We inspect offshore wind foundations and dam walls, and hire in vehicles that are often not free when the weather is.
We want our own light work-class ROV, a tethered underwater vehicle flown from the surface.

1. Volume: 20 vehicles a year.
2. Water: sea and fresh, down to 500 m.
3. Size: at most 1,300 mm long, 900 mm wide and 950 mm high, whatever its moving equipment is doing.
4. Mass in air: at most 220 kg without payload or ballast.
5. Motion: 1.5 m/s ahead; at least 250 N up or down at rest; sideways travel; control of heading, pitch and roll.
6. Payload: 20 kg, as weighed in water. With or without it, the vehicle floats level within 2 degrees and 0 to 3 kg light.
7. Small tools: bolting points low at bow and stern, for 200 N at each.
8. Launch: our frame's latch closes round a 36 mm neck, at least 45 mm long, under a 64 mm head. The lift path holds 6.3 kN, plumb and with the ship rolled 15 degrees.
9. Supply: 640 V DC, up to 8 kW at the vehicle, through a 10 mm tether with an optical fibre and a strength member. The tether runs through the latch.
10. Forward view: two HD cameras, a lamp and an imaging sonar, which turn 90 degrees left, right, up and down at 30 degrees a second. Fixed HD views to both sides and astern.
11. Sensors: height over the bottom, acoustic position, cathodic potential and water temperature.
12. Handling: the flanks take scraping along concrete and steel piles.
13. Service: every electronics enclosure can be closed and leak-tested on a bench before it goes into the vehicle.

The designer's answer:

## What depth, speed and the latch ask

- **Pressure:** 1,025 × 9.81 × 500 = 5.0 MPa.
- **Drag at 1.5 m/s:** a front of 0.78 × 0.70 m with a drag coefficient near 1 gives ½ × 1,025 × 1.5² × 0.55 ≈ 630 N.
- **Lift:** 196 kg plus 22 kg of ballast is 2.1 kN, so 6.3 kN is three times the weight (2.8 times after the changes for fresh water: 201 + 22 + 8 = 231 kg). At 15 degrees, 1.63 kN of it pulls sideways.
- **Buoyancy:** every kilogram must be floated, preferably high up, so that the vehicle rights itself.

## Choices that set the layout

| Question | Taken | Alternative, and why it loses |
|---|---|---|
| Ahead and sideways | Four fixed thrusters, 30° off the keel: 4 × 200 N × cos 30° = 693 N | At 45° they give 566 N, less than the drag |
| Up, pitch and roll | Four, canted 28° | Two can't hold both pitch and roll. Upright ones would blow onto the horizontal ducts; canted, most of each jet leaves through the side plate's window |
| Main propeller drive | 32 mm motor stack and a 4:1 planetary stage | Direct drive needs 32 × 5.0/1.35 = 119 mm of stack |
| Inside the thrusters | Oil, 0.3 bar over the sea | Dry pods put 50 bar on a rotating lip seal |
| Frame metal | Titanium: a litre needs (4.5 − 1.03)/(1.03 − 0.42) = 5.7 l of foam | Stainless needs 11 l. Aluminium needs 3 l, but loses about half its strength where the deck is welded |
| Electronics | Three housings: 640 V converter, 300 V fuses, 24 V control | One housing has 19 leads to pass. A lid's circle holds 12, so wires to both lids would tie the electronics in |

## Foam above, lead below

A base plate and a deck, both 8 mm titanium, stand 320 mm apart between two 20 mm polyethylene side plates. Above the deck lies a one-piece fairing of syntactic foam, its hollow filled by a routed float. A belly float hangs below the deck, with a tunnel for the cables.

Six lead weights of 3.7 kg under the base trim the vehicle. In water they weigh 6 × 3.7 × (1 − 1.03/11.3) = 20.2 kg. A payload skid replaces them, weight for weight, in the same threads.

## From the latch to the base

The bullet has the latch's head and neck, and a fork that an M16 bolt holds to a 35 × 45 mm titanium post. The post is welded into two stringers and two knees, 70 mm high. At 15 degrees its bending above them is 1.63 kN × 338 mm / (45 × 35²/6) = 60 MPa, plus 4 MPa of pull; grade 2 yields at 275 MPa.

Four struts of 18 × 2 mm tube, leaning 30 degrees, carry the base. Rolled, the worst one takes about 2.6 kN, or 26 MPa over 100 mm².

The two crossbars, 70 × 20 × 3 mm box, have a row of tool holes. 200 N in mid-span gives 12 MPa.

## What each axis needs and gets

| Axis | Needs | Gets |
|---|---|---|
| Main propeller, 228 mm | 5 N m at 1,300 rpm | 1.35 × 4 × 0.93 = 5.0 N m; gear good for 12 N m |
| Vertical propeller, 144 mm | 0.95 N m at 1,900 rpm | 0.95 N m, direct |
| Tilt | 2.3 kg of cameras and sonar × 9.81 × 0.085 m = 1.9 N m in air | 7.5 N m through a 100:1 strain-wave gear |
| Pan | Seal friction and current | The same drive |

I estimate 300 N from a main thruster at rest, 200 N at 1.5 m/s, and 100 N from a vertical one. Angular contact bearings take the main thrust both ways. Blades run 2 mm clear of their ducts. Left- and right-handed propellers sit in diagonal pairs, so the vertical ones' torques cancel; going ahead, the horizontal ones leave 4 × 5 × sin 30° = 10 N m in pitch.

The head hangs at the nose, where the vehicle can push its sonar against a brace with 4 × 300 × cos 30° = 1.04 kN. On the pan's two bearings, 19 mm apart, that makes about 12 kN each, roughly four times what thin ball bearings of that bore hold. So they are needle bearings, with one ball bearing for the weight.

## Dry housings

The tubes have a 143 mm bore. Hoop stress, 2p·R²/(R² − r²), is 28 MPa in the 178 mm hull and 32 MPa in the 172 mm cans; the threads set their walls. The lids are 20 mm thick. At 16 mm a plain disc would see 1.24 × 5 × (73/16)² = 129 MPa, and a port in the middle can double that at its edge, close to yield, which leaves no room for a proof test. The 4 mm more bring that edge down to 2 × 1.24 × 5 × (73/20)² = 165 MPa for 0.8 kg. But the port's 4.5 mm counterbore leaves 15.5 mm, where the same sum gives 275 MPa: the local stress must be worked out before release, and the lids thickened there if it is too high. A housing that floods at depth can come up under pressure, so each one has a relief valve that opens at 0.5 bar. The cans have theirs in the floor, since the converter covers the port in the power lid; a payload skid must leave the base's holes below them open. For the leak test, the pump takes the valve's place.

## Pieces and processes at 20 a year

| Family | Material | Process | What it asks |
|---|---|---|---|
| Side plates, floor | HDPE | Routed | Cutter-sized inside corners |
| Base, deck, rails, struts | Titanium grade 2 | Laser-cut or sawn; deck and struts welded | Flat blanks, plain bars |
| Fairing | Syntactic foam, glass-cloth skin | Cast in a mould | 0.5° draft on cored walls |
| Float, belly float | Syntactic foam | Routed | No undercuts |
| Main propellers, all duct carriers | A356 | Investment cast | Only hubs, collars and holes machined |
| Vertical propellers and ducts | PA12 | Sintered powder | No tooling for two hands |
| Main ducts | Acetal | Turned, milled | Guard lugs left from a ring |
| Pods, housings, head | 6061-T6, anodised | Turned, milled | Spigots and seats in one chucking |
| Shafts, bullet | 316 | Turned | Seal tracks ground on the head's shafts |
| Tray, sonar cage | 5052-H32 | Laser-cut, bent | 4 mm inside radii |

Motors, gears, drivers, converters, cameras, sonar, lamps, sensors and connectors are bought. Thruster seals run on zirconia sleeves, since silt would score steel.

## Cables and oil

The fuse board gives each thruster its own fused cable. At the drivers' limits the 300 V side draws 4 × 4.5 + 4 × 1.5 + 1 = 25 A, within the converter's 26.7 A. Each duty has its own connector size, so no plug fits a socket of another voltage. A slack loop lets the head turn. Two compensators of 0.25 l feed the thrusters and the head.

## Building and servicing

1. Build and oil-fill the thrusters and the head; close and leak-test the housings.
2. Bolt rails and housings to the base and plug the leads into the cans; add struts and horizontal thrusters.
3. Add the deck with its vertical thrusters and belly float, then the head.
4. Lower the fairing; fit side plates, crossbars and lamps.
5. Fit the bullet and trim in a tank.

The lift bolt, 80 mm overall, goes in through the 82 mm beside the fork.

## Check against the brief

The model doesn't have the fairing's 13 l of added foam yet, nor the threads for the extra ballast.

| Need | Verdict |
|---|---|
| 1. 20 a year | Met: only the castings and the fairing need moulds |
| 2. 500 m | Open until the lids' centre ports are settled, then to be proof-tested under pressure |
| 3. Size | Met: 1,175 × 782 × 826 mm; about 1,265 long with the head turned and tilted up |
| 4. Mass | Met: 196 kg, and 201 kg with the added foam |
| 5. 1.5 m/s | To be tested: 693 N against 630 N, what the added foam brings and the tether's drag, still to be worked out for its length; if these add more than 63 N, the main thrusters must grow |
| 5. 250 N vertical | To be tested: 4 × 100 × cos 28° = 353 N |
| 5. Sideways, heading, pitch, roll | Met by the layout, but pitch at full speed is to be tested: drag acts some 0.18 m above the main thrusters, 630 × 0.18 = 113 N m. The vertical ones hold 353 × 0.27 = 95 N m, and the foam's righting must do the rest |
| 6. Payload | To be tested in the sea: 20.2 kg with its skid, if the foam keeps to its density. Missed in fresh water: (196 + 22)/1.025 = 213 l lose 213 × 0.025 = 5.3 kg of lift, which leaves about 15 kg. Before release the fairing needs (5.3 + 1.6 for the foam's scatter + 0.8 for the 20 mm lids)/(1.00 − 0.42) = 13 l more foam, which makes 201 kg in air and adds drag, so trim, drag and the latch's room round the neck must be worked out again before the mould is ordered. In the sea the vehicle then carries 13 × (1.03 − 0.42) − 0.8 = 7.1 kg more ballast, as weighed in water, on threads of its own beside the skid's; (213 + 13) × 0.025 = 5.6 kg of it comes off in fresh water |
| 6. Trim | To be tested: about 1°, 0.2 to 1.2 kg light expected in the sea, if the payload's centre lies where the weights' did, 745 mm from the bow |
| 7. Tools | Met: 12 MPa, where 6061-T6 yields at 276 MPa |
| 8. Latch | Sizes met: 64 mm head, 36 mm neck 48 long. 6.3 kN to be proof-loaded, above all sideways on the fork |
| 9. Supply | To be tested: 7.5 kW after the converter leaves 0.5 kW for its losses. The tether has a 14 mm bore through the bullet, but the mouth is rounded to only 4 mm: it needs a bend restrictor, which isn't in the model yet |
| 10. Views | Turning met: ±90° on both axes, 30°/s. Fixed 1080p cameras look astern and to both sides, but the side plates hide what lies more than 8° below level, so those two must move outboard, close to the plates; raised, they would face the stern thrusters' pods. Straight down, the vehicle's own floor blocks the view, and straight up its nose hides part of it. A hole in the floor would still leave the electronics hull under the sonar, so a question to the buyer before release: how far down and up must the head see, if more means moving that hull aft or cutting back the nose? |
| 11. Sensors | Met: all four fitted |
| 12. Scraping | To be tested: wire eyes stand 6 mm proud, anodes 5 mm, so both must first be sunk into the plates |
| 13. Bench test | Met: hull, cans, thrusters and head are each closed before they go in |

Two open points, and a trade-off I accept:

- **Foam density:** 0.01 kg/l more over some 156 l costs 1.6 kg of payload, until the fairing has its added foam.
- **Head:** ramming a brace at full thrust puts up to 1.04 kN × 253 mm on the pan shaft's 23 mm stub, about 220 MPa. That is above the 205 MPa yield of 316, so the stub would bend. The tilt's inner ball bearing sees up to 1.04 × 60/16 = 3.9 kN, more than it is rated for, and the tilt drive gives way at 18 N m. The shaft needs a stronger steel and the tilt larger bearings, or the head a guard that takes the push.
- **Mixed metals:** aluminium housings on titanium rely on their anodising and on zinc anodes, which must be replaced once half of the zinc is gone.

design.py (build123d, millimetres) builds the pieces and their assembly, and ends with product, the parts list, where each made piece names the folder of its shop programs. Its other words: bodies: what moves as one, the first standing still; joins: how the copies of a body hold; joints: a tree, each at 0 in the pose drawn; couples: gears, screws, belts and cables; cables: drawn only; order: each copy with the way it comes from, and how far; show: about six seconds of the product at work; carries: the load of its use; yearly: how many are made in a year; spec: the ratings, loads, sizes and flows of such a product; drives: what moves each axis; tools: tool points with their payload; balances: it walks, flies, swims or balances. Part 1 of 5:

FILE: design.py
"""Light work-class ROV: open frame, four vectored and four canted thrusters, pan-tilt head. Port is +x, aft is +y."""
import functools
from math import atan2, cos, degrees, pi, radians, sin, tan

from build123d import *


# ---- Frame
LENGTH = 1170
MID_Y = 575  # thrusters, struts and lift point are symmetric about this station
INNER, PLATE_T, PLATE_ROUND = 365, 20, 3  # half the width between the side plates
OUTER = INNER + PLATE_T
BASE_Z, BASE_T = 40, 8  # top face
DECK_Z, DECK_T = 368, 8  # top face
BASE_LOW, DECK_LOW = BASE_Z - BASE_T, DECK_Z - DECK_T
RAIL_W, SILL_H, DECK_RAIL_H = 20, 20, 16
RAIL_X = INNER - RAIL_W / 2
SILL_Z = BASE_LOW - SILL_H / 2
BAR_W, BAR_H, BAR_WALL, BAR_Z = 70, 20, 3, 12  # crossbars
BAR_Y = (37, 998)
BAR_SCREWS = [(x, y) for x in (321, 336) for y in (-22, 20)]
FLOOR_Y, FLOOR_Z = (73, 189), (20, 43)
FLOOR_SCREWS = (95, 165)
STERN_Y, STERN_Z = 1049, 360
# screws through a side plate, as (y, z)
SILL_SCREWS = [(y, SILL_Z) for y in (215, 275, 335, 425, 485, 545, 605, 665, 725, 815)]
BAR_END_Y = (-21, 10)
BAR_END_SCREWS = [(y + way * dy, BAR_Z) for y, way in zip(BAR_Y, (1, -1)) for dy in BAR_END_Y]
RAIL_SCREWS = [(452 + 55 * k, DECK_Z + DECK_RAIL_H / 2) for k in range(5)]
STERN_SCREWS = [(STERN_Y, STERN_Z + dz) for dz in (-10, 10)]
STRAP_SCREWS = [(y, z) for y in (70, 90) for z in (444, 474)]
PROBE_SCREWS = [(82, 144), (82, 182)]
STRIP_SCREWS = [(477, 351), (656, 351)]
ANODES = [(MID_Y - 195, 19), (MID_Y + 195, 19)]
SPARE_HOLES = [(y, 14) for y in (87, 116, 145, 890, 919, 948)] + [(y, z) for y in (180, 202) for z in (306, 355)] + [(y, z) for y in (1027, 1054) for z in (274, 294)] + [(1025, 55), (1025, 75)]
BOW_HOLES = [(12, 463), (12, 535)]
PIN_HOLES = [(37, 560), (129, 444), (175, 592), (365, 592), (560, 592), (757, 592), (953, 592), (1092, 541), (1087, 457)]
BUTTON_Z = (464, 535)  # holes in each plate's front edge; the lower one holds a small fender
STAPLES, STAPLE_W, STAPLE_D = [(408, 368), (739, 368), (STERN_Y, 372)], 36, 3
STAPLE_LEGS = [(y + dy * STAPLE_W / 2, z) for y, z in STAPLES for dy in (-1, 1)]
STAPLE_NUT_SUNK = 6  # in the plate's inner face
# screws on the base and the deck
SILL_TOP_Y = (290, 358, 402, 440, 505, 645, 710, 748, 792, 860)
DECK_RAIL_Y = (425, 535, 590, 700)
RIB_Y, RIB_T, RIB_H = 184, 6, 18  # from midships
STRIP_X, STRIP_Y, STRIP, STRIP_PITCH = 269, 437, (20, 170, 20), 18  # payload strips
STRIP_FEET = (-3.5 * STRIP_PITCH, 1.5 * STRIP_PITCH)
# Lead under the base trims the vehicle level and 0.2 to 1.2 kg light; a skid takes its place and its threads, weight for weight
WEIGHT, WEIGHT_PITCH, WEIGHT_GRIP = (70, 190, 25), 95, 13
WEIGHT_SPOTS = [(side * x, y) for side in (1, -1) for x, y in ((285, 707), (118, 668), (118, 860))]
PAYLOAD_Y = sum(y for _, y in WEIGHT_SPOTS) / len(WEIGHT_SPOTS)
BLOCK_ANODE, BLOCK_ANODE_SPOTS = (50, 145, 20), [(side * 60, 325) for side in (1, -1)]  # on the base, to which every housing and pod is bolted
# ---- Struts and lift point
STRUT_D, STRUT_WALL, STRUT_LEAN = 18, 2, 30
STRUT_X, STRUT_Y = 240, 204  # foot, from the keel and from midships
PAD_T, PAD_PITCH = 8, 72
STRUT_RISE = DECK_LOW - BASE_Z - 2 * PAD_T
STRUT_TOP_X = STRUT_X - STRUT_RISE * tan(radians(STRUT_LEAN))
GUSSET_T = 4
GUSSET_X, GUSSET_BLOCK, GUSSET_BOLT_X = 176, (40, 15, 45), 4  # the block ties the gusset to the base
GUSSET_SCREWS = [(x, z) for x in (-12, 12) for z in (17, 39)]  # from the middle of the block's foot
POST_W, POST_L, LIFT_PIN_Z = 35, 45, 640
# The post is welded into a cross of two stringers and two knees, which lead a slanting pull to the ribs, struts and side plates
STRINGER_T, YOKE_H, KNEE_END = 12, 70, 335
STRINGER_X = (POST_W + STRINGER_T) / 2
# ---- Buoyancy: the fairing is cast in one piece from deck to crown, and the float fills its hollow
FOAM_X, FOAM_END = INNER - 1, STERN_Y - 12
CHIN_Z, TOP_Z, BOWL_Z, BOWL_R = 484, 608, 612, 107
DRAFT = 0.5  # of the fairing's cored walls
HEAD_ROOM, HEAD_COVE, FLOAT_RELIEF = 186, 200, 26  # radii round the head, below and above the deck
WELL_R, WELL_TIP, WELL_FLARE = 95, 37, 62  # a wing's tip closes in on each well by so much; the stern ones flare aft
WELL_ROWS = [(DECK_Z, 157), (540, 138), (712, 92)]  # height, and x of the well's inner end
FLOAT_LOW, FLOAT_Z, FLOAT_GAP = DECK_Z + FLOAT_RELIEF, 590, 0.5  # the float hangs clear of the deck's ribs, bedded in syntactic paste
FLOAT_PLAN = [(75, 140, 12), (75, 108, 12), (190, 108, 12), (172, 168, 60), (105, 205, 40), (105, 450, 20), (248, 450, 20), (248, 700, 20), (105, 700, 20), (105, 935, 30), (150, 960, 20), (150, 1005, 20)]
FLOAT_BOLTS, FLOAT_BOLT_Z = [(s * x, y) for s in (1, -1) for x, y in ((255, MID_Y - 151), (255, MID_Y + 151), (215, 990))], 558.5
BELLY_Z, BOW_Z, TUNNEL_X, BILGE_X = 319.5, 300, 110, 340  # the cables run in the tunnel between the two bilges
# a bilge: y, and the height of its underside at the tunnel, half way out and at the flank
BILGE_ROWS = [(385, 282, 290, 315), (470, 258, 264, 312), (570, 256, 260, 294), (670, 261, 268, 290), (765, 280, 288, 304)]
HOSE_LOOP_X, HOSE_Y, HOSE_SEAT = 150, 486, 262  # a loop on a flat seat carries the oil hoses under each bilge
BELLY_BOLTS = [(s * x, y) for s in (1, -1) for x, y in ((185, 345), (260, 500), (125, 1000))]
PANEL_W, PANEL_Z, PANEL_T, PANEL_R = 304, (398, 562), 3, 12
# the nose's facets meet in these corners
BROW, MUZZLE, JAW, CHEEK_TIP = (125, 1, 589), (137, 5, 532), (167, 39, CHIN_Z), (222, 19, 523)
# the shoulders: y, their crease (x, z), their height on the keel line, and how far down the flank the flute runs, with its width
SHOULDER_ROWS = [(-1, 149, 582, 599, 50, 14), (62, 206, 595, 610, 31, 14), (125, 263, 609, 620, 20, 14), (188, 319, 617, 626, 11, 12), (250, 375, 620, 628, 6, 8)]
FLANK_SLOPE, FLUTE_D, FLUTE_DEEP, FLUTE_TURN = 43, 16, 2.5, 15
CHEEK_FLUTE = [(212, 16, 561), (132, 5, 529), (212, 33, 499)]  # it runs on round the cheek
# a wing: x, the middle of its lip (y, z), the heights of its top and of its underside at these stations
WING_Y, UNDER_Y, UNDER_END, LIP_R = (70, 150, 250), (-6, 55, 120, 175), 218, 4.5
WING_ROWS = [(205, 30, 512, (548, 586, 604)), (235, 26, 528, (561, 594, 608)), (268, 21, 541, (573, 601, 612)), (310, 14, 553, (583, 606, 615)), (375, 8, 562, (590, 610, 618))]
UNDER_ROWS = [(125, (458, 455, 446, 422)), (166, (489, 482, 464, 429)), (200, (516, 500, 477, 434)), (235, (533, 514, 487, 437)), (268, (545, 525, 494, 439)), (310, (556, 535, 499, 440)), (375, (564, 543, 503, 441))]
# the back: y, half width, height of its foot, height of its crown, and its flanks from steep (0.3) to sloping (1)
BACK_ROWS = [(-2, 128, 576, 595, 0.45), (12, 139, 578, 625, 0.3), (35, 157, 582, 643, 0.3), (75, 177, 589, 658, 0.4), (135, 195, 598, 678, 0.55), (205, 202, 602, 698, 0.65), (280, 196, 602, 702, 0.75),
             (370, 180, 602, 691, 0.85), (470, 164, 602, 678, 1), (580, 173, 602, 686, 1.05), (700, 200, 602, 707, 1.05), (850, 216, 588, 680, 1), (1000, 206, 572, 643, 0.95), (1100, 185, 556, 607, 0.9),
             (LENGTH + 2, 160, 535, 580, 0.9)]
# ---- Horizontal thrusters: z runs from the pod's tail to the propeller's nut
POD_TAIL, POD_ANGLE = (346.5, 413, 175), 30
POD_D, POD_BORE = 68, 60
POD_SEAM, POD_TUBE_END, POD_END = (62, 66), 200, 208
POD_BULKHEAD_Z, POD_STACK = 44, (107, 139)
PROP_PITCH, RISER_PROP_PITCH = 165, 86  # advance in a turn; the propellers take their rated torque at 1300 and 1900 rpm
GEAR_MODULE, SUN_TEETH, RING_TEETH, GEAR_Z = 0.8, 18, 54, (156, 165)  # a planetary stage turns the propeller at a quarter of the motor's speed
RING_GEAR_Z, GEAR_PILOT, GEAR_PCD, MOTOR_PLATE_T = (154, 174), 46, 52, 4  # the ring gear is clamped between pilots of motor plate and nose
SUN_BORE, SUN_FLAT, GEAR_SQUARE, GEAR_SQUARE_Z = 8, 3, 13, (165.5, 171)  # a flat drives the sun, and the carrier a square on the propeller's shaft
POD_BEARINGS, POD_TAIL_BEARING, ROTOR_BEARING = (175.5, 184.5), 92, 147
CIRCLIP_T, CIRCLIP_GROOVE = 1.2, (33.7, 1.3)  # DIN 472, 32 x 1.2
POD_BOLTS, CAN_SCREW_Z, COLLAR_SCREW_Z = (73, 86), 56, 193
SEAL_W, SEAL_LIP = 6, 1.5  # a shaft seal, and the lip of the housing that it is pressed against
# Two seals run back to back on a ceramic sleeve (bore, d, from, to), with grease between them: one holds the oil in, the other the silt out
POD_SLEEVE, POD_SEAL_D, POD_HOSE_Z = (15, 20, 193.5, 208.5), 28, 20
POD_DRIVE, POD_CAPACITORS = (56, 18), (33, 23)  # d and height; the can of link capacitors reaches into the bulkhead
HUB_Z, HUB_D, CONE_END, PROP_D, DRIVE_PIN_Z, BLADE_PHASES = (210, 251), 64, 283, 228, 214, (40, 40, 52, 52)
DUCT_Z, DUCT_D, LUG_R = (160, 274), 275, 129
PAD_Z, PAD_SEAT = DUCT_Z[0] - 5, 9.5
PAD_SCREWS = [(x, way * z) for way in (1, -1) for x, z in ((-23, 128), (-10, 130), (10, 130), (23, 128))]
PEDESTAL_Z = sum(POD_BOLTS) / 2
FOOT_T, CRADLE_LOW = 12, 40  # the cradle's underside lies so far below the axis
PEDESTAL_H = POD_TAIL[2] - CRADLE_LOW - BASE_Z - FOOT_T
FOOT_SCREWS, FOOT_UNDER_SCREW = [(42, 6), (42, 24), (42, 42)], (-14, 30)  # outboard, toward the nose
# ---- Vertical thrusters: z runs from the tail up to the propeller
RISER_TAIL, RISER_CANT = (358, 303, 307), 28
RISER_D, RISER_BORE = 48, 40
RISER_CAP, RISER_STEP, RISER_TUBE_END, RISER_END = 20, 78, 176, 184
RISER_BULKHEAD, RISER_STACK, RISER_BEARING = (84, 96), (104, 152), 160
RISER_SCREW_Z = (26, 171)
RISER_SLEEVE, RISER_SEAL_D, RISER_HOSE_Z = (10, 14, 168, 185), 22, 49
RISER_DRIVE, RISER_DRIVE_Z = (39, 32), 38  # it stands on the tail cap and comes out with it
DRIVE_PLUGS, DRIVE_PLUG_IN, DRIVE_PLUG_OUT = {"supply": (8.3, 11), "phase": (8.3, 14)}, 8, 4  # 6 pins for 300 V and bus, 8 for phases and Hall sensors, at 3 pitch
RISER_HUB, RISER_PROP_D, RISER_PIN_Z = (185.5, 226), 144, 189
RING_Z, RING_D, RING_BORE, RISER_DUCT_END = (161, 188), 172, 160, 240
RING_SEAT_Z, RING_SCREW_Z, RISER_STAY_T = 178, 182.5, 7  # the duct's spigot reaches down to the stays
RISER_FOOT, RISER_FOOT_W = [(166, DECK_Z), (212, DECK_Z), (210, 413), (200, 432), (166, 390)], 48  # x and z of the ring's foot
RISER_FEET = [(x, y) for x in (174, 204) for y in (-15, 15)]  # its screws: x, and y from the thruster's axis
# ---- Head: a drive's z runs inward from the outer face of its output cap
HEAD_Y, HEAD_Z = 80, 392
T_D, T_BORE, T_HALF, T_RISE, T_FLOOR, T_BLEND = 58, 52, 66, 156, 20, 5
STEM_D, STEM_FLARE = 56, (130, 138)  # inside the fairing the stem widens for its cap's screws
CAP_T, SPLINE_Z, SPLINE_W, SPLINE_PCD, FLEX_PCD = 6, 52, 6, 44, 17
SPLINE_D, SPLINE_PILOT = 50, 2.5  # the circular spline's rim, h7, centres output cap and motor case, which each have a recess H6 so deep
FLEX_Z = SPLINE_Z - 18.5
CASE_Z, END_PLATE_T = (SPLINE_Z + SPLINE_W, 91), 6
# The pan's cap and shaft are so much longer: two needle bearings, with a ball bearing for the weight between them, bear the vehicle's whole thrust on the sonar
PAN_REACH, PAN_NEEDLES, PAN_BEARING = 12, (10.5, 29.5), 22.5
TILT_BEARINGS, BOARD_POST_R = (8.5, 24.5), 15
SERVO_STACK, SERVO_BEARINGS, SERVO_BOARD_Z, SERVO_BOARD_D = (74, 86), (64, 91), 102, 50
CAP_SCREW_Z, HUB_T, PAN_HUB_T, HUB_GAP = 11, 12, 22, 2
OUTPUT_TRACK, OUTPUT_SEAL_D, HUB_BORE, CROSS_D = (24, -0.5, 7.5), 32, 23, 5
VENT_R, VENT_Z, OIL_WAY_D = 5.5, 9.3, 3  # the head is bled at its highest point, through the pan shaft from behind the seal
ROD_D, ROD_Z, ROD_WAY, MAGNET_H = 2, (20, 100), 2.5, 3  # a rod through the hollow motor shaft holds the output's magnet under the encoder
CAP_ROOM = (40, 14)  # bore and floor of the room for the leads' slack in the blind cap
BOOM_Z = HEAD_Z + T_RISE + CAP_T + HUB_GAP
BOOM_W, BOOM_H, BOOM_Y, BOOM_SCREWS, BOOM_ROOM, CLIP_Z = 35, 28, 270, (280, 306), BOOM_Z + 32, 420
LAMP_Y, LAMP_Z, LAMP_X, LAMP_FOOT, LAMP_PITCH, HEAD_LAMP_X = 26, 422, (238, 308), 31, 24, 115
SHELF_Z, SHELF_T = HEAD_Z - LAMP_FOOT, 8
SHELF_LOW = SHELF_Z - SHELF_T
ARM_X = T_HALF + CAP_T + HUB_GAP + HUB_T / 2
CAMERA_X, CAMERA_Y, CAMERA_Z, CAMERA_D, SADDLE_SCREW_X = 105, 33, 305, 66, 91
SONAR_SCREWS = [(x, y) for x in (-40, 40) for y in (-10, 10)]
SHEET = 3  # straps, cage and tray: their middle lines, with the inside radius of each bend
STRAP_W, STRAP_TOP_X = 40, 152
STRAP_LINE = [(INNER - SHEET / 2, 488), (INNER - SHEET / 2, LAMP_Z - LAMP_FOOT - SHEET / 2, 24), (208, LAMP_Z - LAMP_FOOT - SHEET / 2, 4), (177, CHIN_Z - SHEET / 2, 4), (140, CHIN_Z - SHEET / 2)]
CAGE_Y = (34, 112)
CAGE_LINE = [(64.5, 285), (64.5, SHELF_LOW - SHEET / 2, 4), (-64.5, SHELF_LOW - SHEET / 2, 4), (-64.5, 285)]
# ---- Pressure housings
HULL_D, CAN_D, HULL_BORE, HULL_PCD, LID_T, SPIGOT = 178, 172, 144, 158, 10, 20
LID_FLOOR, LID_SEALS = -10, (-6, -14)
LID_SEAT, SOCKET_STUD = LID_T - 4.5, 24  # where sunk screws and plugs bear; an elbow's stud, with its nut inside
HULL_Y, HULL_Z, HULL_L = 131, 138, 330  # the tube's front end and axis
SADDLE_Y, SADDLE_W, SADDLE_L, SADDLE_PITCH = (250, 400), 132, 90, 50
JUNCTION_Y, JUNCTION_L, JUNCTION_SEAM, POWER_Y, POWER_L = 670, 157, 143, 870, 200
PORT_R, PORT_D, PORT_PITCH, PORT_L = 52, 12, 1.5, 10  # bulkhead connectors, M12 x 1.5
HULL_PORTS = [15 + 30 * k for k in range(12)]
HULL_SUPPLY_PORT, HULL_FIBRE_PORT = 15, 195
# the junction lid's outlets and the amperes of what they feed: horizontal thrusters, vertical thrusters, hull
JUNCTION_LOADS = {**dict.fromkeys((0, 180, 210, 330), 2.8), **dict.fromkeys((30, 150, 240, 300), 0.85), 270: 1}
JUNCTION_FEED, POWER_FEED, TETHER_PORT, FIBRE_PORT, LARGE_PORT_R = 90, 135, 270, 330, 46
JUNCTION_PORTS, POWER_PORTS = sorted([*JUNCTION_LOADS, JUNCTION_FEED]), (POWER_FEED, TETHER_PORT, FIBRE_PORT)
SHELLS = {"Lid": (PORT_D, 15), "Feed": (20, 32), "Tether": (20, 30), "Fibre": (16, 22)}  # stud and shell; each duty has its own, so that no plug fits a socket of another
FUSE_BOARD_D, FUSE_POST_R, POST_H, POWER_PLUG_H, CONVERTER_L = 136, 24, 60, 22, 160
TRAY_W, TRAY_L, TRAY_DROP, TRAY_SCREWS = 130, 280, 12, [(-18, 8), (18, 8)]
HULL_INSIDE, GUIDE_T, BILGE = 143, 4, 68.5  # the guide carries the tray's tip in the bore, and the leak probe so far below the axis
FAN_SIDE, FAN_T, FAN_PITCH, FAN_BORE, FAN_HUB, FAN_Z = 40, 10, 32, 37.4, 21, -42  # it drives the hull's air along both faces of the tray and the cold wall
TRAY_LINE = [(SHEET / 2, 20), (SHEET / 2, -TRAY_DROP - SHEET / 2, 4), (TRAY_L, -TRAY_DROP - SHEET / 2, 4), (TRAY_L, FAN_Z - 22)]
CONTROL_BOARD, CONTROL_HOLES, CONTROL_AT, BOARD_HOLE = (100, 90), (90, 80), 95, 3.2
CONTROL_OUTLETS = [(14 * (k % 6) - 35, -38 if k < 6 else 38) for k in range(12)]  # fused sockets
CONTROL_INLETS = {"supply": (-43, -15), "attitude": (44, 24), "thrusters": (45, -13), "leak": (-44, 24)}
FUSE_OUTLET_R, LEAK_HOLE_D = 54.5, 8  # each outlet stands under its own port; the leak probe's lead passes under the feed's
BUS_R, BUS_TURN = 57, 15  # its bus socket stands beside it
SERVO_SOCKETS, SERVO_PLUG_H = {"feed": (15, 0), "motor": (-15, 0), "halls": (-11, 13)}, 9.8
# bought units on the tray: distance from the cap, size, above or below
TRAY_UNITS = {"Computer": (195, (84, 76, 34), 1), "Attitude sensor": (254, (44, 40, 24), 1), "Low-voltage converter": (105, (62, 104, 24), -1), "Fibre switch": (215, (80, 60, 26), -1)}
SWITCH_SOCKETS = [(13 * k - 26, 18) for k in range(5)]  # sonar with the head's cameras, port, starboard and stern camera, computer
# ---- Sensors
BEACON_X, BEACON_Z, BEACON_SEAT, BEACON_PCD = 290, 646, 570, 92
BEACON_LEAD_Y, TETHER_Y, PLUG_WAY = MID_Y + 22, MID_Y + 69, 34  # where these cables pass the deck
ALTIMETER = (284, 572)
COMPENSATOR_SPOTS, COMPENSATOR_D, COMPENSATOR_H = [(-292, 580), (-178, 585)], 84, 130  # one for the horizontal thrusters, one for the vertical ones and the head
SIDE_CAMERA, CAMERA_SPACER, CAMERA_PITCH = (172, 717.5), 20, (24, 22)  # x and y on the base; its four screws
PROBE_AT, PROBE_RISE, PROBE_SEAT = (332, 84, 260), 25, 20.3
# ---- Fits
PLAY = 0.05  # on diameter, spigots and slip fits
SEAT, JOURNAL = -0.01, 0.005  # bearing seats M7, journals k5; a housing is warmed to 80 C to take its bearings
SHIM = 0.2  # behind a thruster's tail bearing, chosen for 0.05 of end play
RELIEF, LEAD_IN = 1.2, 2  # a bore is so much wider over its screw holes; the O-ring passes them free and is squeezed by a cone so long


# ================================================================ Features that many pieces share
UP, DOWN = (Align.CENTER, Align.CENTER, Align.MIN), (Align.CENTER, Align.CENTER, Align.MAX)
PITCH = {2.5: 0.45, 3: 0.5, 4: 0.7, 5: 0.8, 6: 1, 8: 1.25, 12: 1.75, 16: 2}
CLEAR = {2.5: 2.9, 3: 3.4, 4: 4.5, 5: 5.5, 6: 6.6, 8: 9, 12: 13.5, 16: 16.5}
HOSE_SPOT, NOTCH_ROUND, SCORE = 9, 4.5, 1
X, Y, Z = Vector(1, 0, 0), Vector(0, 1, 0), Vector(0, 0, 1)


def polar(r, angle, z=0):
    return Vector(r * cos(radians(angle)), r * sin(radians(angle)), z)


def around(count, first=0):
    return [first + 360 * k / count for k in range(count)]


def on(point, normal, x_dir=None):
    """A place on a face; its z points out of the face."""
    return Plane(origin=point, z_dir=normal, x_dir=x_dir).location


def radial(d, z, angles):
    return [on(polar(d / 2, a, z), polar(1, a), Z) for a in angles]


def circle_of(pcd, z, angles, way=1):
    return [on(polar(pcd / 2, a, z), Z * way, polar(1, a)) for a in angles]


def both(half):
    """A whole outline from its port half."""
    return [*half, *[(-p[0], *p[1:]) for p in reversed(half) if p[0]]]


def outline(points, plane=Plane.XY):
    """A face through the corners (u, v) or (u, v, corner radius)."""
    with BuildSketch() as sketch:
        with BuildLine():
            Polyline(*[p[:2] for p in points], close=True)
        make_face()
        for u, v, r in (p for p in points if len(p) == 3):
            fillet(sketch.vertices().sort_by_distance((u, v, 0))[0], r)
    return plane * sketch.face()


def prism(points, plane, length, mode=Mode.ADD):
    extrude(outline(points, plane), length, dir=plane.z_dir, mode=mode)


def turned(points, mode=Mode.ADD):
    """Revolves the corners (diameter, z) or (diameter, z, corner radius) about z."""
    revolve(outline([(p[0] / 2, *p[1:]) for p in points], Plane.XZ), Axis.Z, mode=mode)


def notch(start, width, depth, plane):
    """A milled notch that is open toward the plane's x."""
    prism([(start, -width / 2, NOTCH_ROUND), (start + 20, -width / 2), (start + 20, width / 2), (start, width / 2, NOTCH_ROUND)], plane, depth, Mode.SUBTRACT)


def folded(line):
    """Corners of a bent sheet's section, from its middle line."""
    points, flanks = [Vector(p[:2]) for p in line], {1: [], -1: []}
    runs = [(b - a).normalized() for a, b in zip(points, points[1:])]
    for corner, p, before, after in zip(line, points, [runs[0], *runs], [*runs, runs[-1]]):
        left = Z.cross(before + after) / (1 + before.dot(after))
        for side, flank in flanks.items():
            q = p + left * side * SHEET / 2
            flank.append((q.X, q.Y, *[r + SHEET * (side * before.cross(after).Z < 0) for r in corner[2:]]))
    return flanks[1] + flanks[-1][::-1]


def groove(d, z, cord, way=1):
    """Corners of an O-ring's groove in a spigot: a fifth of the cord is squeezed."""
    root, half = d - 1.6 * cord, way * round(0.63 * cord, 1)
    return [(d - PLAY, z - half), (root, z - half), (root, z + half), (d - PLAY, z + half)]


def seams(d, *heights):
    """Corners of the broken edges where two lengths of a housing meet."""
    return [corner for z in heights for corner in ((d, z - 0.5), (d - 1, z), (d, z + 0.5))]


def scored(d, *heights):
    """Seam lines round a housing, half as deep as they are wide."""
    for z in heights:
        turned([(d - SCORE, z), (d + SCORE, z), (d + SCORE, z + SCORE), (d - SCORE, z + SCORE)], Mode.SUBTRACT)


def relieved(bore, mouth, step):
    """Corners of a bore from its mouth, past its screw holes, to the diameter that seals."""
    way = 1 if step > mouth else -1
    return [(bore + RELIEF + 0.8, mouth), (bore + RELIEF, mouth + way), (bore + RELIEF, step), (bore, step + way * LEAD_IN)]


def land(bore, mouth, step):
    """Corners of the spigot that fills that relief, from its shoulder."""
    way, d = 1 if step > mouth else -1, bore + RELIEF - PLAY
    return [(d, mouth), (d, step - way * 0.2), (bore - PLAY, step + way * 0.4)]


def seal_seat(sleeve, d, end):
    """Corners of a nose's bore, from its narrow gap round the sleeve to the end of the seals' seat."""
    _, track, start, _ = sleeve
    return [(track + 1, end), (track + 1, end - SEAL_LIP), (d, end - SEAL_LIP), (d, start + 0.5), (d + 0.6, start)]


def sleeve_seat(sleeve, d):
    """Corners of a shaft from its journal, through the sleeve, to the diameter d that carries the propeller."""
    bore, _, start, end = sleeve
    return [(bore + JOURNAL, start), (bore - PLAY, start + 1), (bore - PLAY, end - 1), (bore - 0.8, end - 0.5), (d, end - 0.5)]


def cut_holes(places, profile):
    tool = Solid.revolve(outline([(d / 2, -z) for d, z in profile], Plane.XZ), 360, Axis.Z)
    add([place * tool for place in places], mode=Mode.SUBTRACT)


def drilled(places, d, depth, point=False):
    cut_holes(places, [(0, -1), (d, -1), (d, depth), (0, depth + 0.3 * d * point)])


def reamed(places, d, depth):
    cut_holes(places, [(0, -1), (d, -1), (d, depth), (0, depth)])


def threaded(places, m, depth, pitch=None):
    """Threads right through; the pitch is named if it is fine."""
    cut_holes(places, [(0, -1), (m, -1), (m, depth), (0, depth)])


def tapped(places, m, depth):
    """Blind threads; the core hole runs three pitches deeper."""
    core, end = m - PITCH[m], depth + 3 * PITCH[m]
    cut_holes(places, [(0, -1), (m, -1), (m, depth), (core, depth), (core, end), (0, end + 0.3 * core)])


def countersunk(places, m, depth):
    head, d = 2.25 * m, CLEAR[m]
    cut_holes(places, [(0, -1), (head + 2, -1), (d, (head - d) / 2), (d, depth), (0, depth)])


def sunk_threads(places, m, depth):
    """For countersunk screws, such as the seal screws of the oil ports; the core hole runs on to the depth."""
    head, core, thread_end = 2.25 * m, m - PITCH[m], 2.5 * m
    cut_holes(places, [(0, -1), (head + 2, -1), (m, (head - m) / 2), (m, thread_end), (core, thread_end), (core, max(depth, thread_end + 1)), (0, max(depth, thread_end + 1) + 0.3 * core)])


def hose_port(seat):
    """A spot face and thread for an oil hose's elbow."""
    cut_holes([seat], [(0, -2), (HOSE_SPOT, -2), (HOSE_SPOT, 0), (0, 0)])
    threaded([seat], 5, 4)


def counterbored(places, d, depth, head, sunk):
    cut_holes(places, [(0, -1), (head, -1), (head, sunk), (d, sunk), (d, depth), (0, depth)])


# ================================================================ Where the thrusters stand
CORNERS = {"port bow": (1, 1), "starboard bow": (-1, 1), "port stern": (1, -1), "starboard stern": (-1, -1)}


def station(y, end):
    return MID_Y + end * (y - MID_Y)


def pod_place(side, end):
    """z along the shaft, y up."""
    axis = Vector(-side * sin(radians(POD_ANGLE)), -end * cos(radians(POD_ANGLE)), 0)
    return on((side * POD_TAIL[0], station(POD_TAIL[1], end), POD_TAIL[2]), axis, Z.cross(axis))


def riser_place(side, end):
    """z along the shaft, x outboard."""
    return Pos(side * RISER_TAIL[0], station(RISER_TAIL[1], end), RISER_TAIL[2]) * Rot(0, 0, 90 - 90 * side) * Rot(0, -RISER_CANT, 0)


def at(place, *point):
    return (place * Pos(*point)).position


def way(place, direction):
    return at(place, direction) - place.position


def foot_point(side, end, outboard, forward, z):
    p = at(pod_place(side, end), side * end * outboard, 0, PEDESTAL_Z + forward)
    return Vector(p.X, p.Y, z)


PODS = [pod_place(*corner) for corner in CORNERS.values()]
POD_SHAFTS = [pod * Rot(0, 0, phase) for pod, phase in zip(PODS, BLADE_PHASES)]
RISERS = [riser_place(*corner) for corner in CORNERS.values()]
RISER_BOLTS = [on((side * x, station(RISER_TAIL[1], end) + y, DECK_LOW), -Z) for side, end in CORNERS.values() for x, y in RISER_FEET]
BOOM_BOLTS = [on((0, y, DECK_LOW), -Z) for y in BOOM_SCREWS]


# ================================================================ Side plates and buoyancy
def side_plate(side):
    """Lies flat, x aft and y up; the outer face is at z = side * PLATE_T."""
    with BuildPart() as plate:
        with BuildSketch():
            add(outline([(0, 0, 5), (1034, 0, 5), (1075, 343, 20), (1102, 370, 20), (1124, 548, 10), (1000, 600, 30), (119, 600, 8), (92, 569, 10), (0, 569, 6), (0, 430, 12),
                         (170, 430, 42), (167, 273, 190), (0, 133, 150)]))
            add(outline([(62, 52, 18), (971, 52, 18), (1031, 551, 48), (776, 551, 40), (776, 340, 36), (374, 340, 36), (374, 551, 40), (218, 551, 32), (218, 455, 150), (229, 405, 200),
                         (217, 252, 190), (65, 111, 85)]), mode=Mode.SUBTRACT)
            add(outline([(27, 493, 5), (150, 493, 5), (180, 541, 5), (54, 541, 5)]), mode=Mode.SUBTRACT)
            with Locations((MID_Y, sum(PANEL_Z) / 2)):
                RectangleRounded(282, 138, 18, mode=Mode.SUBTRACT)
        extrude(amount=PLATE_T, dir=Z * side)
        fillet(plate.edges().filter_by(Plane.XY), PLATE_ROUND)
        face = lambda spots: [on((y, z, side * PLATE_T), Z * side) for y, z in spots]
        countersunk(face(SILL_SCREWS + BAR_END_SCREWS + RAIL_SCREWS + STERN_SCREWS + STRAP_SCREWS + PROBE_SCREWS), 8, PLATE_T)
        countersunk(face(SPARE_HOLES), 6, PLATE_T)
        countersunk(face(STRIP_SCREWS + BOW_HOLES), 5, PLATE_T)
        drilled(face(ANODES), CLEAR[6], PLATE_T)
        drilled(face(PIN_HOLES), 4, PLATE_T)
        drilled([on((0, z, side * PLATE_T / 2), -X) for z in BUTTON_Z], 2.2, 7.5, point=True)
        drilled(face(STAPLE_LEGS), STAPLE_D, PLATE_T)
        drilled([on((y, z, 0), -Z * side) for y, z in STAPLE_LEGS], 9.5, STAPLE_NUT_SUNK)
    return plate.part


def make_port_plate():
    return side_plate(1)


def make_starboard_plate():
    return side_plate(-1)


def across(y):
    return Plane.XZ.offset(-y)


def sides(shape):
    return [shape, shape.mirror(Plane.YZ)]


def drafted(plan, floor, mouth):
    """The room of a core, which widens from its floor to its mouth; plan lies in Plane.XY."""
    return Solid.extrude_taper(Plane.XY.offset(floor) * (plan if (plan.normal_at().Z > 0) == (mouth > floor) else -plan), Z * (mouth - floor), -DRAFT)


def cored(x, y, d, floor, mouth):
    depth = abs(mouth - floor)
    return Solid.make_cone(d / 2, d / 2 + depth * tan(radians(DRAFT)), depth, Plane((x, y, floor), z_dir=Z * (mouth - floor)))


def shoulder_section(y, crease_x, crease_z, top, flute_at, flute_w):
    down, inward = polar(1, -FLANK_SLOPE), polar(1, -FLANK_SLOPE - 90)
    flank = lambda run: Vector(crease_x, crease_z) + down * run
    foot = flank(130)
    with BuildSketch(across(y)) as section:
        with BuildLine():
            Line(flank(0), flank(flute_at - flute_w / 2))
            ThreePointArc(flank(flute_at - flute_w / 2), flank(flute_at) + inward * flute_w / 5, flank(flute_at + flute_w / 2))
            Polyline(flank(flute_at + flute_w / 2), foot, (foot.X, DECK_Z - 8))
            mirror(about=Plane.YZ)
            ThreePointArc((-crease_x, crease_z), (0, top), (crease_x, crease_z))
            Line((-foot.X, DECK_Z - 8), (foot.X, DECK_Z - 8))
        make_face()
    return section.sketch.face()


def wing_section(x, lip_y, lip_z, heights):
    lip = lambda angle: Vector(lip_y, lip_z) + polar(LIP_R, angle)
    with BuildSketch(Plane.YZ.offset(x)) as section:
        with BuildLine():
            Spline(lip(125), *zip(WING_Y, heights))
            ThreePointArc(lip(125), lip(180), lip(222))
            Polyline(lip(222), (lip_y + 110, DECK_Z - 4), (WING_Y[-1] - 2, DECK_Z - 4), (WING_Y[-1], heights[-1]))
        make_face()
    return section.sketch.face()


def under_section(x, heights):
    with BuildSketch(Plane.YZ.offset(x)) as section:
        with BuildLine():
            Spline(*zip(UNDER_Y, heights), (UNDER_END, DECK_Z - 10))
            Polyline((UNDER_END, DECK_Z - 10), (UNDER_Y[0], DECK_Z - 10), (UNDER_Y[0], heights[0]))
        make_face()
    return section.sketch.face()


def back_section(y, half, foot, crown, fullness):
    shares = [(u, (1 - u * u) ** fullness) for u in (1, 0.92, 0.74, 0.42, 0)]  # of the half width and of the height
    with BuildSketch(across(y)) as section:
        with BuildLine():
            add(Edge.make_spline([Vector(u * half, foot + v * (crown - foot)) for u, v in both(shares)], parameters=list(range(2 * len(shares) - 1))))
            Polyline((-half, foot), (-half + 10, foot - 20), (half - 10, foot - 20), (half, foot))
        make_face()
    return section.sketch.face()


def cheek_flute():
    with BuildPart() as flute:
        with BuildLine() as path:
            FilletPolyline(*[Vector(point) - Y * (FLUTE_D / 2 - FLUTE_DEEP) for point in CHEEK_FLUTE], radius=FLUTE_TURN)
        with BuildSketch(Plane(path.line @ 0, x_dir=(path.line % 0).cross(-Z), z_dir=path.line % 0)):
            Circle(FLUTE_D / 2)
        sweep()
    return flute.part


def well_section(end, z, inboard):
    y, r, out = station(RISER_TAIL[1], end), WELL_R + (z - DECK_Z) * tan(radians(DRAFT)), FOAM_X + 4
    with BuildSketch(Plane.XY.offset(z)) as section:
        with BuildLine():
            ThreePointArc((inboard + r, y - r), (inboard, y), (inboard + r, y + r))
            Line((inboard + r, y - r), (270, y - r))
            tip = TangentArc((270, y - r), (out, y - r + WELL_TIP), tangent=X)
            aft = Line((inboard + r, y + r), (out if end > 0 else 280, y + r))
            if end < 0:
                aft = TangentArc(aft @ 1, (out, y + r + WELL_FLARE), tangent=X)
            Line(tip @ 1, aft @ 1)
        make_face()
    return section.sketch.face()


@functools.cache
def wells():
    """A vertical thruster's well is open to the side, and its inner end leans with the thruster."""
    return [well for end in (1, -1) for well in sides(Solid.make_loft([well_section(end, *row).outer_wire() for row in WELL_ROWS]))]


BOOM_SLOT = both([(BOOM_W / 2 + 3.5, 100), (BOOM_W / 2 + 3.5, 326, 12)])
POST_WAY = both([(21, MID_Y - 30, 11), (21, TETHER_Y + 19, 11)])  # for the lift post and the tether


def fairing_ways():
    """For the lift post and the beacon's cable"""
    return [drafted(outline(POST_WAY), BOWL_Z, FLOAT_Z), cored(BEACON_X, (MID_Y + BEACON_LEAD_Y) / 2, 40, BEACON_SEAT, DECK_Z)]


def deck_reliefs():
    """Plans and heights of the room for ribs, rails and screw heads, and for stringers and knees"""
    with BuildSketch() as low:
        with Locations((0, MID_Y)):
            with GridLocations(0, RIB_Y, 1, 3):
                Rectangle(2 * OUTER, 28)
            with GridLocations(2 * INNER, 0, 2, 1):
                Rectangle(2 * RAIL_W + 4, 2 * RIB_Y)
            with GridLocations(2 * STRUT_TOP_X, 2 * STRUT_Y, 2, 2):
                SlotCenterToCenter(PAD_PITCH, 24, rotation=90)
    with BuildSketch() as high:
        with Locations((0, MID_Y)):
            RectangleRounded(2 * (STRINGER_X + STRINGER_T), 2 * RIB_Y + 16, 11)
            RectangleRounded(2 * BEACON_X, 24, 11)
    return [(low.face(), DECK_Z + FLOAT_RELIEF), (high.face(), DECK_Z + YOKE_H + 2)]


def fairing_walls():
    plan = outline(both([(FOAM_X, -10), (FOAM_X, 1085, 40), (190, 1110, 120), (100, LENGTH + 1, 20)]), Plane.XY.offset(DECK_Z))
    return Solid.extrude_taper(plan, Z * (WELL_ROWS[-1][0] + 8 - DECK_Z), DRAFT)


@functools.cache
def fairing_body():
    """The fairing without the wells and ways that pass right through it."""
    with BuildPart() as body:
        loft([shoulder_section(*row) for row in SHOULDER_ROWS])
        loft([back_section(*row) for row in BACK_ROWS])
        brow, muzzle, jaw, tip = map(Vector, (BROW, MUZZLE, JAW, CHEEK_TIP))
        face, chin = (Plane(muzzle, z_dir=X.cross(rise)) for rise in (brow - muzzle, muzzle - jaw))
        cheeks = [(tip - muzzle).cross(rise) for rise in (brow - muzzle, muzzle - jaw)]
        for facet in (face, chin, *[Plane((side * muzzle.X, muzzle.Y, muzzle.Z), z_dir=(side * n.X, n.Y, n.Z)) for n in cheeks for side in (1, -1)]):
            split(bisect_by=facet, keep=Keep.BOTTOM)
        add(sides(loft([wing_section(*row) for row in WING_ROWS], mode=Mode.PRIVATE)))
        # the deck sweeps up to the tips of the stern wings
        deck = [(246, DECK_Z), (LENGTH + 3, DECK_Z), (LENGTH + 3, 550), (960, 596, 400), (794, 618, 60), (680, TOP_Z, 900), (246, TOP_Z)]
        prism(deck, Plane.YZ.offset(-OUTER), 2 * OUTER)
        add(fairing_walls(), mode=Mode.INTERSECT)
        prism([(FOAM_END, DECK_Z), (LENGTH + 4, DECK_Z), (LENGTH + 4, 540), (FOAM_END + 2, CHIN_Z, 30)], Plane.YZ.offset(-OUTER), 2 * OUTER, Mode.SUBTRACT)
        add(sides(loft([under_section(*row) for row in UNDER_ROWS], mode=Mode.PRIVATE)), mode=Mode.SUBTRACT)
        add(sides(cheek_flute()), mode=Mode.SUBTRACT)
        chin_notch = Solid.make_cone(26.5, 25.5, HEAD_Y, Plane((0, 0, CHIN_Z - 4), x_dir=-Z, z_dir=Y))
        add([chin_notch, cored(0, HEAD_Y, 2 * HEAD_COVE, CHIN_Z, DECK_Z - 1), cored(0, MID_Y, 2 * BOWL_R, BOWL_Z, 740), cored(BEACON_X, MID_Y, 72.2, BEACON_SEAT, 640)], mode=Mode.SUBTRACT)
        # room for the screws' heads, the head with its boom and a key on its cross screw, the float and the deck's ribs
        add([*[cored(x, y, 32, FLOAT_BOLT_Z, 700) for x, y in FLOAT_BOLTS], cored(0, HEAD_Y, 80, BOOM_ROOM, CHIN_Z - 1),
             *[drafted(outline(plan), BOOM_ROOM, CHIN_Z - 1) for plan in (BOOM_SLOT, both([(60, HEAD_Y - 20, 11), (60, HEAD_Y + 48, 11)]))],
             *[drafted(plan, floor, DECK_Z - 1) for plan, floor in [(outline(both(FLOAT_PLAN)), FLOAT_Z), *deck_reliefs()]]], mode=Mode.SUBTRACT)
        seat = [(MID_Y + y, z) for y, z in both([(PANEL_W / 2 + 1, PANEL_Z[0] - 0.5), (PANEL_W / 2 + 3, TOP_Z)])]  # for the side panels; it runs out upward
        for x in (INNER - PANEL_T, -INNER):
            prism(seat, Plane.YZ.offset(x), PANEL_T, Mode.SUBTRACT)
    return body.part


@functools.cache
def make_fairing():
    with BuildPart() as fairing:
        add(fairing_body())
        add(wells() + fairing_ways(), mode=Mode.SUBTRACT)
        drilled([Pos(x, y, FLOAT_BOLT_Z) for x, y in FLOAT_BOLTS], 16, FLOAT_BOLT_Z - DECK_Z)
        drilled([on((side * STRAP_TOP_X, HEAD_Y, CHIN_Z), -Z) for side in (1, -1)], 16.2, 30, point=True)
    return fairing.part


@functools.cache
def make_float():
    with BuildPart() as block:
        with BuildSketch(Plane.XY.offset(FLOAT_LOW)):
            add(outline(both(FLOAT_PLAN)))
            offset(amount=-FLOAT_GAP)
            add(outline(BOOM_SLOT), mode=Mode.SUBTRACT)
            add(outline(POST_WAY), mode=Mode.SUBTRACT)
        extrude(amount=FLOAT_Z - FLOAT_LOW, dir=Z)
        drilled([on((0, HEAD_Y, FLOAT_LOW), -Z)], 2 * HEAD_COVE, CHIN_Z - FLOAT_LOW)
        _, (yoke, top) = deck_reliefs()
        extrude(Plane.XY.offset(FLOAT_LOW) * yoke, top - FLOAT_LOW, dir=Z, mode=Mode.SUBTRACT)
    return block.part


def bilge_section(y, inner, middle, flank):
    with BuildSketch(across(y)) as section:
        with BuildLine():
            under = Spline((TUNNEL_X - 4, inner), ((TUNNEL_X + BILGE_X) / 2, middle), (BILGE_X + 4, flank), tangents=[X, Vector(BILGE_X - TUNNEL_X, 4 * (flank - middle))])
            Polyline(under @ 1, (BILGE_X + 4, BELLY_Z + 10), (TUNNEL_X - 4, BELLY_Z + 10), under @ 0)
        make_face()
    return section.sketch.face()


@functools.cache
def make_belly_float():
    quarter = lambda x: (x, 596 + (BILGE_X - x) * tan(radians(52)))  # it is cut away for the stern thruster's jet
    plan = [(205, 215, 12), (205, 149, 6), (FOAM_X, 149), (FOAM_X, 232, 6), (270, 232, 40), (270, 390, 20), (BILGE_X, 390, 6), (*quarter(BILGE_X), 30), (*quarter(270), 60), (270, 918, 40), (FOAM_X, 918, 4), (FOAM_X, FOAM_END, 12)]
    with BuildPart() as bilge:
        loft([bilge_section(*row) for row in BILGE_ROWS])
        prism([(TUNNEL_X, 425, 25), (200, 425, 60), (270, 390, 40), *plan[6:8], (*quarter(230), 30), (TUNNEL_X, quarter(230)[1], 25)], Plane.XY.offset(BELLY_Z), -100, Mode.INTERSECT)
    with BuildPart() as belly:
        prism(both(plan), Plane.XY.offset(BELLY_Z), DECK_LOW - BELLY_Z)
        prism(both([(150, 215, 30), (150, 318, 20)]), Plane.XY.offset(BOW_Z), BELLY_Z - BOW_Z)
        add(sides(bilge.part))
        prism([(148, DECK_LOW - 4), (148, BELLY_Z - 2), (173, BELLY_Z - 2)], Plane.YZ.offset(-OUTER), 2 * OUTER, Mode.SUBTRACT)
        drilled([Pos(0, HEAD_Y, DECK_LOW)], 2 * HEAD_ROOM, DECK_LOW - BOW_Z)
        with BuildSketch(Plane.XY.offset(DECK_LOW)):  # ways for the struts and the rear camera
            with Locations((0, MID_Y)):
                with GridLocations(2 * STRUT_TOP_X + 22, 2 * STRUT_Y, 2, 2):
                    RectangleRounded(60, 102, 11)
            with Locations((0, STERN_Y)):
                RectangleRounded(50, 150, 11)
        extrude(amount=BELLY_Z - DECK_LOW, mode=Mode.SUBTRACT)
        with BuildSketch(Plane.XY.offset(BELLY_Z)):  # for the screws' washers
            with Locations(*BELLY_BOLTS):
                Circle(17)
        extrude(amount=-100, mode=Mode.SUBTRACT)
        drilled([on((side * HOSE_LOOP_X, HOSE_Y, HOSE_SEAT - 20), -Z) for side in (1, -1)], 34, 20)
        drilled([Pos(x, y, DECK_LOW) for x, y in BELLY_BOLTS], 10, DECK_LOW - BELLY_Z)
        for bolts, low in ((RISER_BOLTS, BELLY_Z), (BOOM_BOLTS, BOW_Z)):  # a driver reaches these screws from below
            drilled([Pos(bolt.position) for bolt in bolts], 16, DECK_LOW - low)
        drilled([Pos(BEACON_X, BEACON_LEAD_Y, DECK_LOW), Pos(0, TETHER_Y, DECK_LOW)], PLUG_WAY, 120)
    return belly.part


def make_side_panel():
    with BuildPart() as panel:
        with BuildSketch():
            RectangleRounded(PANEL_W, PANEL_Z[1] - PANEL_Z[0], PANEL_R)
        extrude(amount=PANEL_T)
    return panel.part


def make_floor():
    front, back = FLOOR_Y
    with BuildPart() as floor:
        prism(both([(FOAM_X, front), (FOAM_X, back), (285, back, 6), (258, 148, 14), (180, back, 20)]), Plane.XY.offset(FLOOR_Z[0]), FLOOR_Z[1] - FLOOR_Z[0])
        for side in (1, -1):  # it lies on the sills
            prism([(side * x, *rest) for x, *rest in ((OUTER, front + 4), (INNER - RAIL_W - 3, front + 4, 6.5), (INNER - RAIL_W - 3, back + 1), (OUTER, back + 1))], Plane.XY, BASE_LOW, Mode.SUBTRACT)
        drilled([on((side * RAIL_X, y, BASE_LOW), -Z) for side in (1, -1) for y in FLOOR_SCREWS], 3, 10.2)
    return floor.part


# ================================================================ Inner frame
STRUT_FEET = [(side * STRUT_X, MID_Y - end * STRUT_Y) for side, end in CORNERS.values()]
STRUT_HEADS = [(side * STRUT_TOP_X, MID_Y - end * STRUT_Y) for side, end in CORNERS.values()]
SILL_BOLTS = [Pos(side * RAIL_X, y, BASE_Z) for side in (1, -1) for y in SILL_TOP_Y]
STRUT_FOOT_BOLTS = [on((x, y + dy * PAD_PITCH / 2, BASE_LOW), -Z) for x, y in STRUT_FEET for dy in (-1, 1)]
STRUT_HEAD_BOLTS = [Pos(x, y + dy * PAD_PITCH / 2, DECK_Z) for x, y in STRUT_HEADS for dy in (-1, 1)]
FOOT_BOLTS = [Pos(foot_point(*corner, *spot, BASE_Z)) for corner in CORNERS.values() for spot in FOOT_SCREWS]
FOOT_UNDER_BOLTS = [on(foot_point(*corner, *FOOT_UNDER_SCREW, BASE_LOW), -Z) for corner in CORNERS.values()]
SADDLE_BOLTS = [on((0, y + dy * SADDLE_PITCH / 2, BASE_LOW), -Z) for y in SADDLE_Y for dy in (-1, 1)]
CAN_FEET = around(4, 22.5)  # between the floor's own screws
CAN_BOLTS = [on((0, y, BASE_LOW), -Z, X) * spot for y in (JUNCTION_Y, POWER_Y) for spot in circle_of(HULL_PCD, 0, CAN_FEET)]
WEIGHT_BOLTS = [on((x, y + dy * WEIGHT_PITCH / 2, BASE_LOW), -Z) for x, y in WEIGHT_SPOTS + BLOCK_ANODE_SPOTS for dy in (-1, 1)]
HOLDER, COMPENSATORS = Pos(*ALTIMETER, BASE_Z), [Pos(*spot, BASE_Z) for spot in COMPENSATOR_SPOTS]

HOLDER_BOLTS, COMPENSATOR_BOLTS = circle_of(76, 0, (120, 180, 240), -1), circle_of(COMPENSATOR_D + 13, 0, around(3, 90))
STRIP_BOLTS = [on((side * STRIP_X, STRIP_Y + dy, BASE_LOW), -Z) for side in (1, -1) for dy in STRIP_FEET]
DECK_RAIL_BOLTS = [Pos(side * RAIL_X, y, DECK_Z) for side in (1, -1) for y in DECK_RAIL_Y]
GUSSET_BLOCKS = [Pos(side * GUSSET_X, MID_Y + STRUT_Y + (GUSSET_T + GUSSET_BLOCK[1]) / 2, BASE_Z) * Rot(0, 0, 90 - 90 * side) for side in (1, -1)]
GUSSET_BOLTS = [block * on((GUSSET_BOLT_X, 0, -BASE_T), -Z) for block in GUSSET_BLOCKS]
CAMERA_HOLES = [(u * CAMERA_PITCH[0] / 2, v * CAMERA_PITCH[1] / 2) for u in (-1, 1) for v in (-1, 1)]
CAMERA_BOLTS = [on((side * SIDE_CAMERA[0] + u, SIDE_CAMERA[1] + v, BASE_LOW), -Z) for side in (1, -1) for u, v in CAMERA_HOLES]

BASE_HOLES = {46: [*both([(318, y) for y in (225, 420, 490, 655, 720, 925)] + [(115, 225), (215, 678)]), ALTIMETER],  # they lighten it and let the water through
              68: [*both([(140, y) for y in (670, 765, 860)]), *COMPENSATOR_SPOTS], 80: [*both([(140, y) for y in (290, 385, 480)]), (160, 575)],
              112: [(0, 513)], 124: [(0, JUNCTION_Y), (0, POWER_Y)]}


def make_base():
    fore = [(180, FLOOR_Y[1] + 2, 6), (243, 301, 10), (296, 270, 10), (251, FLOOR_Y[1] + 2, 3), (INNER, FLOOR_Y[1] + 2)]  # notched under the ducts
    with BuildPart() as base:
        with BuildSketch(Plane.XY.offset(BASE_LOW)):
            add(outline(both(fore + [(x, station(y, -1), *r) for x, y, *r in reversed(fore)])))
            for d, spots in BASE_HOLES.items():
                with Locations(*spots):
                    Circle(d / 2, mode=Mode.SUBTRACT)
            for corner in CORNERS.values():  # the pod bolts' heads lie here
                SlotCenterPoint(foot_point(*corner, 0, 0, 0), foot_point(*corner, 0, POD_BOLTS[1] - PEDESTAL_Z, 0), 10.5, mode=Mode.SUBTRACT)
        extrude(amount=BASE_T)
        drilled(SILL_BOLTS + STRUT_FOOT_BOLTS + FOOT_UNDER_BOLTS + GUSSET_BOLTS, CLEAR[8], BASE_T)
        drilled(SADDLE_BOLTS + CAN_BOLTS + STRIP_BOLTS + [HOLDER * Pos(0, 0, -BASE_T) * spot for spot in HOLDER_BOLTS], CLEAR[6], BASE_T)
        drilled(CAMERA_BOLTS, CLEAR[4], BASE_T)
        threaded(FOOT_BOLTS + WEIGHT_BOLTS, 8, BASE_T)
        threaded([stand * spot for stand in COMPENSATORS for spot in COMPENSATOR_BOLTS], 6, BASE_T)
    return base.part


DECK_WINDOWS = [*[[(x, station(y, end)) for x, y in ((42, 432), (92, 432), (92, 404), (238, 404), (238, 557), (42, 557))] for end in (1, -1)],
                *[[(x0, y0), (x1, y0), (x1, y1), (x0, y1)] for x0, x1, y0, y1 in ((277, 335, 404, 557), (272, 335, 620, 746), (92, 145, 275, 376), (92, 145, 774, 822), (235, 345, 938, 1018))]]


def make_deck():
    plan = [(315, 222, 4), (315, 238, 4), (270, 238, 30), (270, 384, 20), (INNER, 384), (INNER, 766), (270, 766, 20), (270, 918, 40), (FOAM_X, 918, 4), (FOAM_X, STERN_Y - 12, 12)]
    with BuildPart() as deck:
        with BuildSketch(Plane.XY.offset(DECK_LOW)):
            add(outline(both(plan)))
            with Locations((0, HEAD_Y)):
                Circle(HEAD_ROOM, mode=Mode.SUBTRACT)
            for window in [*DECK_WINDOWS, *[[(-x, y) for x, y in window] for window in DECK_WINDOWS], both([(130, 842), (130, 900), (195, 930), (195, 970), (100, 982), (100, 1018)])]:
                add(outline([(x, y, 10) for x, y in window]), mode=Mode.SUBTRACT)
            with Locations((BEACON_X, BEACON_LEAD_Y)):
                Circle(11, mode=Mode.SUBTRACT)
            with Locations((0, TETHER_Y)):
                Circle(PLUG_WAY / 2, mode=Mode.SUBTRACT)
        extrude(amount=DECK_T)
        drilled(STRUT_HEAD_BOLTS + BOOM_BOLTS, CLEAR[8], DECK_T)
        drilled(DECK_RAIL_BOLTS + RISER_BOLTS, CLEAR[6], DECK_T)
        threaded([Pos(x, y, DECK_Z) for x, y in FLOAT_BOLTS + BELLY_BOLTS], 8, DECK_T)
    return deck.part


def make_deck_rib():
    with BuildPart() as rib:
        with BuildSketch():
            Rectangle(2 * FOAM_X, RIB_H)
            with Locations(*[(side * x, 0) for side in (1, -1) for x in (244, 278, 312, 346)]):
                SlotOverall(16, 6, mode=Mode.SUBTRACT)
        extrude(amount=RIB_T)
    return rib.part


def make_deck_stringer():
    end = RIB_Y - RIB_T / 2
    with BuildPart() as stringer:
        prism(both([(end, 0), (end, RIB_H), (POST_L / 2, YOKE_H)]), Plane.XY, STRINGER_T)
    return stringer.part


def make_deck_knee():
    root = STRINGER_X + STRINGER_T / 2
    with BuildPart() as knee:
        prism([(root, 0), (KNEE_END, 0), (KNEE_END, 10), (root, YOKE_H)], Plane.XY, STRINGER_T)
    return knee.part


def bar_along_y(y0, y1, z0, height):
    prism([(-RAIL_W / 2, y0), (RAIL_W / 2, y0), (RAIL_W / 2, y1), (-RAIL_W / 2, y1)], Plane.XY.offset(z0), height)


def from_side(spots):
    return [on((RAIL_W / 2, y, z), X) for y, z in spots]


def make_sill():
    with BuildPart() as sill:
        bar_along_y(FLOOR_Y[0] + 7, 875, BASE_LOW - SILL_H, SILL_H)
        threaded(from_side(SILL_SCREWS) + [Pos(0, y, BASE_LOW) for y in SILL_TOP_Y], 8, RAIL_W)
        threaded(from_side(ANODES), 6, RAIL_W)
        drilled([Pos(0, y, BASE_LOW) for y in FLOOR_SCREWS], CLEAR[4], SILL_H)
    return sill.part


def make_deck_rail():
    with BuildPart() as rail:
        bar_along_y(MID_Y - 170, MID_Y + 170, DECK_Z, DECK_RAIL_H)
        threaded(from_side(RAIL_SCREWS), 8, RAIL_W)
        drilled([Pos(0, y, DECK_Z + DECK_RAIL_H) for y in DECK_RAIL_Y], CLEAR[6], DECK_RAIL_H)
    return rail.part


def make_nut_rail():
    with BuildPart() as rail:
        bar_along_y(DECK_RAIL_Y[0] - 15, DECK_RAIL_Y[-1] + 15, DECK_LOW - DECK_RAIL_H, DECK_RAIL_H)
        threaded(from_side(STRIP_SCREWS), 5, RAIL_W)
        threaded([Pos(0, y, DECK_LOW) for y in DECK_RAIL_Y], 6, DECK_RAIL_H)
    return rail.part


def make_crossbar():
    with BuildPart() as bar:
        with BuildSketch(Plane.YZ):
            Rectangle(BAR_W, BAR_H)
            Rectangle(BAR_W - 2 * BAR_WALL, BAR_H - 2 * BAR_WALL, mode=Mode.SUBTRACT)
        extrude(amount=INNER, both=True)
        drilled([Pos(side * x, y, BAR_H / 2) for side in (1, -1) for x, y in BAR_SCREWS], CLEAR[6], BAR_WALL)
        drilled([Pos(20 * k, 12, BAR_H / 2) for k in range(-15, 16)], CLEAR[4], BAR_H)  # a payload's bolts pass through both walls
    return bar.part


def make_bar_block():
    """Fills a crossbar's end; x = 0 is at the side plate."""
    height = BAR_H - 2 * BAR_WALL - 0.4
    with BuildPart() as block:
        Box(55, BAR_W - 2 * BAR_WALL - 1, height, align=(Align.MAX, Align.CENTER, Align.CENTER))
        chamfer(block.edges().filter_by(Axis.Z).group_by(Axis.X)[0], 2)
        tapped([on((0, y, 0), X) for y in BAR_END_Y], 8, 18)
        threaded([Pos(x - INNER, y, height / 2) for x, y in BAR_SCREWS], 6, height)
    return block.part


def make_stern_bar():
    with BuildPart() as bar:
        Box(2 * INNER, RAIL_W, 40)
        tapped([on((side * INNER, 0, z - STERN_Z), X * side) for side in (1, -1) for _, z in STERN_SCREWS], 8, 18)
        drilled([Pos(side * CAMERA_PITCH[1] / 2, 0, 20) for side in (1, -1)], CLEAR[4], 40)
    return bar.part


def make_payload_strip():
    width, _, height = STRIP
    with BuildPart() as strip:
        Box(*STRIP, align=UP)
        drilled([on((width / 2, k * STRIP_PITCH, height / 2), X) for k in range(-4, 5)], CLEAR[4], width)
        tapped([on((0, y, 0), -Z) for y in STRIP_FEET], 6, 11)
    return strip.part


def make_strut():
    length, cut = STRUT_RISE / cos(radians(STRUT_LEAN)), Vector(sin(radians(STRUT_LEAN)), 0, cos(radians(STRUT_LEAN)))
    with BuildPart() as strut:
        turned([(STRUT_D, -10), (STRUT_D, length + 10), (STRUT_D - 2 * STRUT_WALL, length + 10), (STRUT_D - 2 * STRUT_WALL, -10)])
        split(bisect_by=Plane((0, 0, 0), z_dir=cut), keep=Keep.TOP)
        split(bisect_by=Plane((0, 0, length), z_dir=cut), keep=Keep.BOTTOM)
        drilled(radial(STRUT_D, 25, [90]) + radial(STRUT_D, length - 25, [90]), 4, 4)  # it floods and drains
    return strut.part
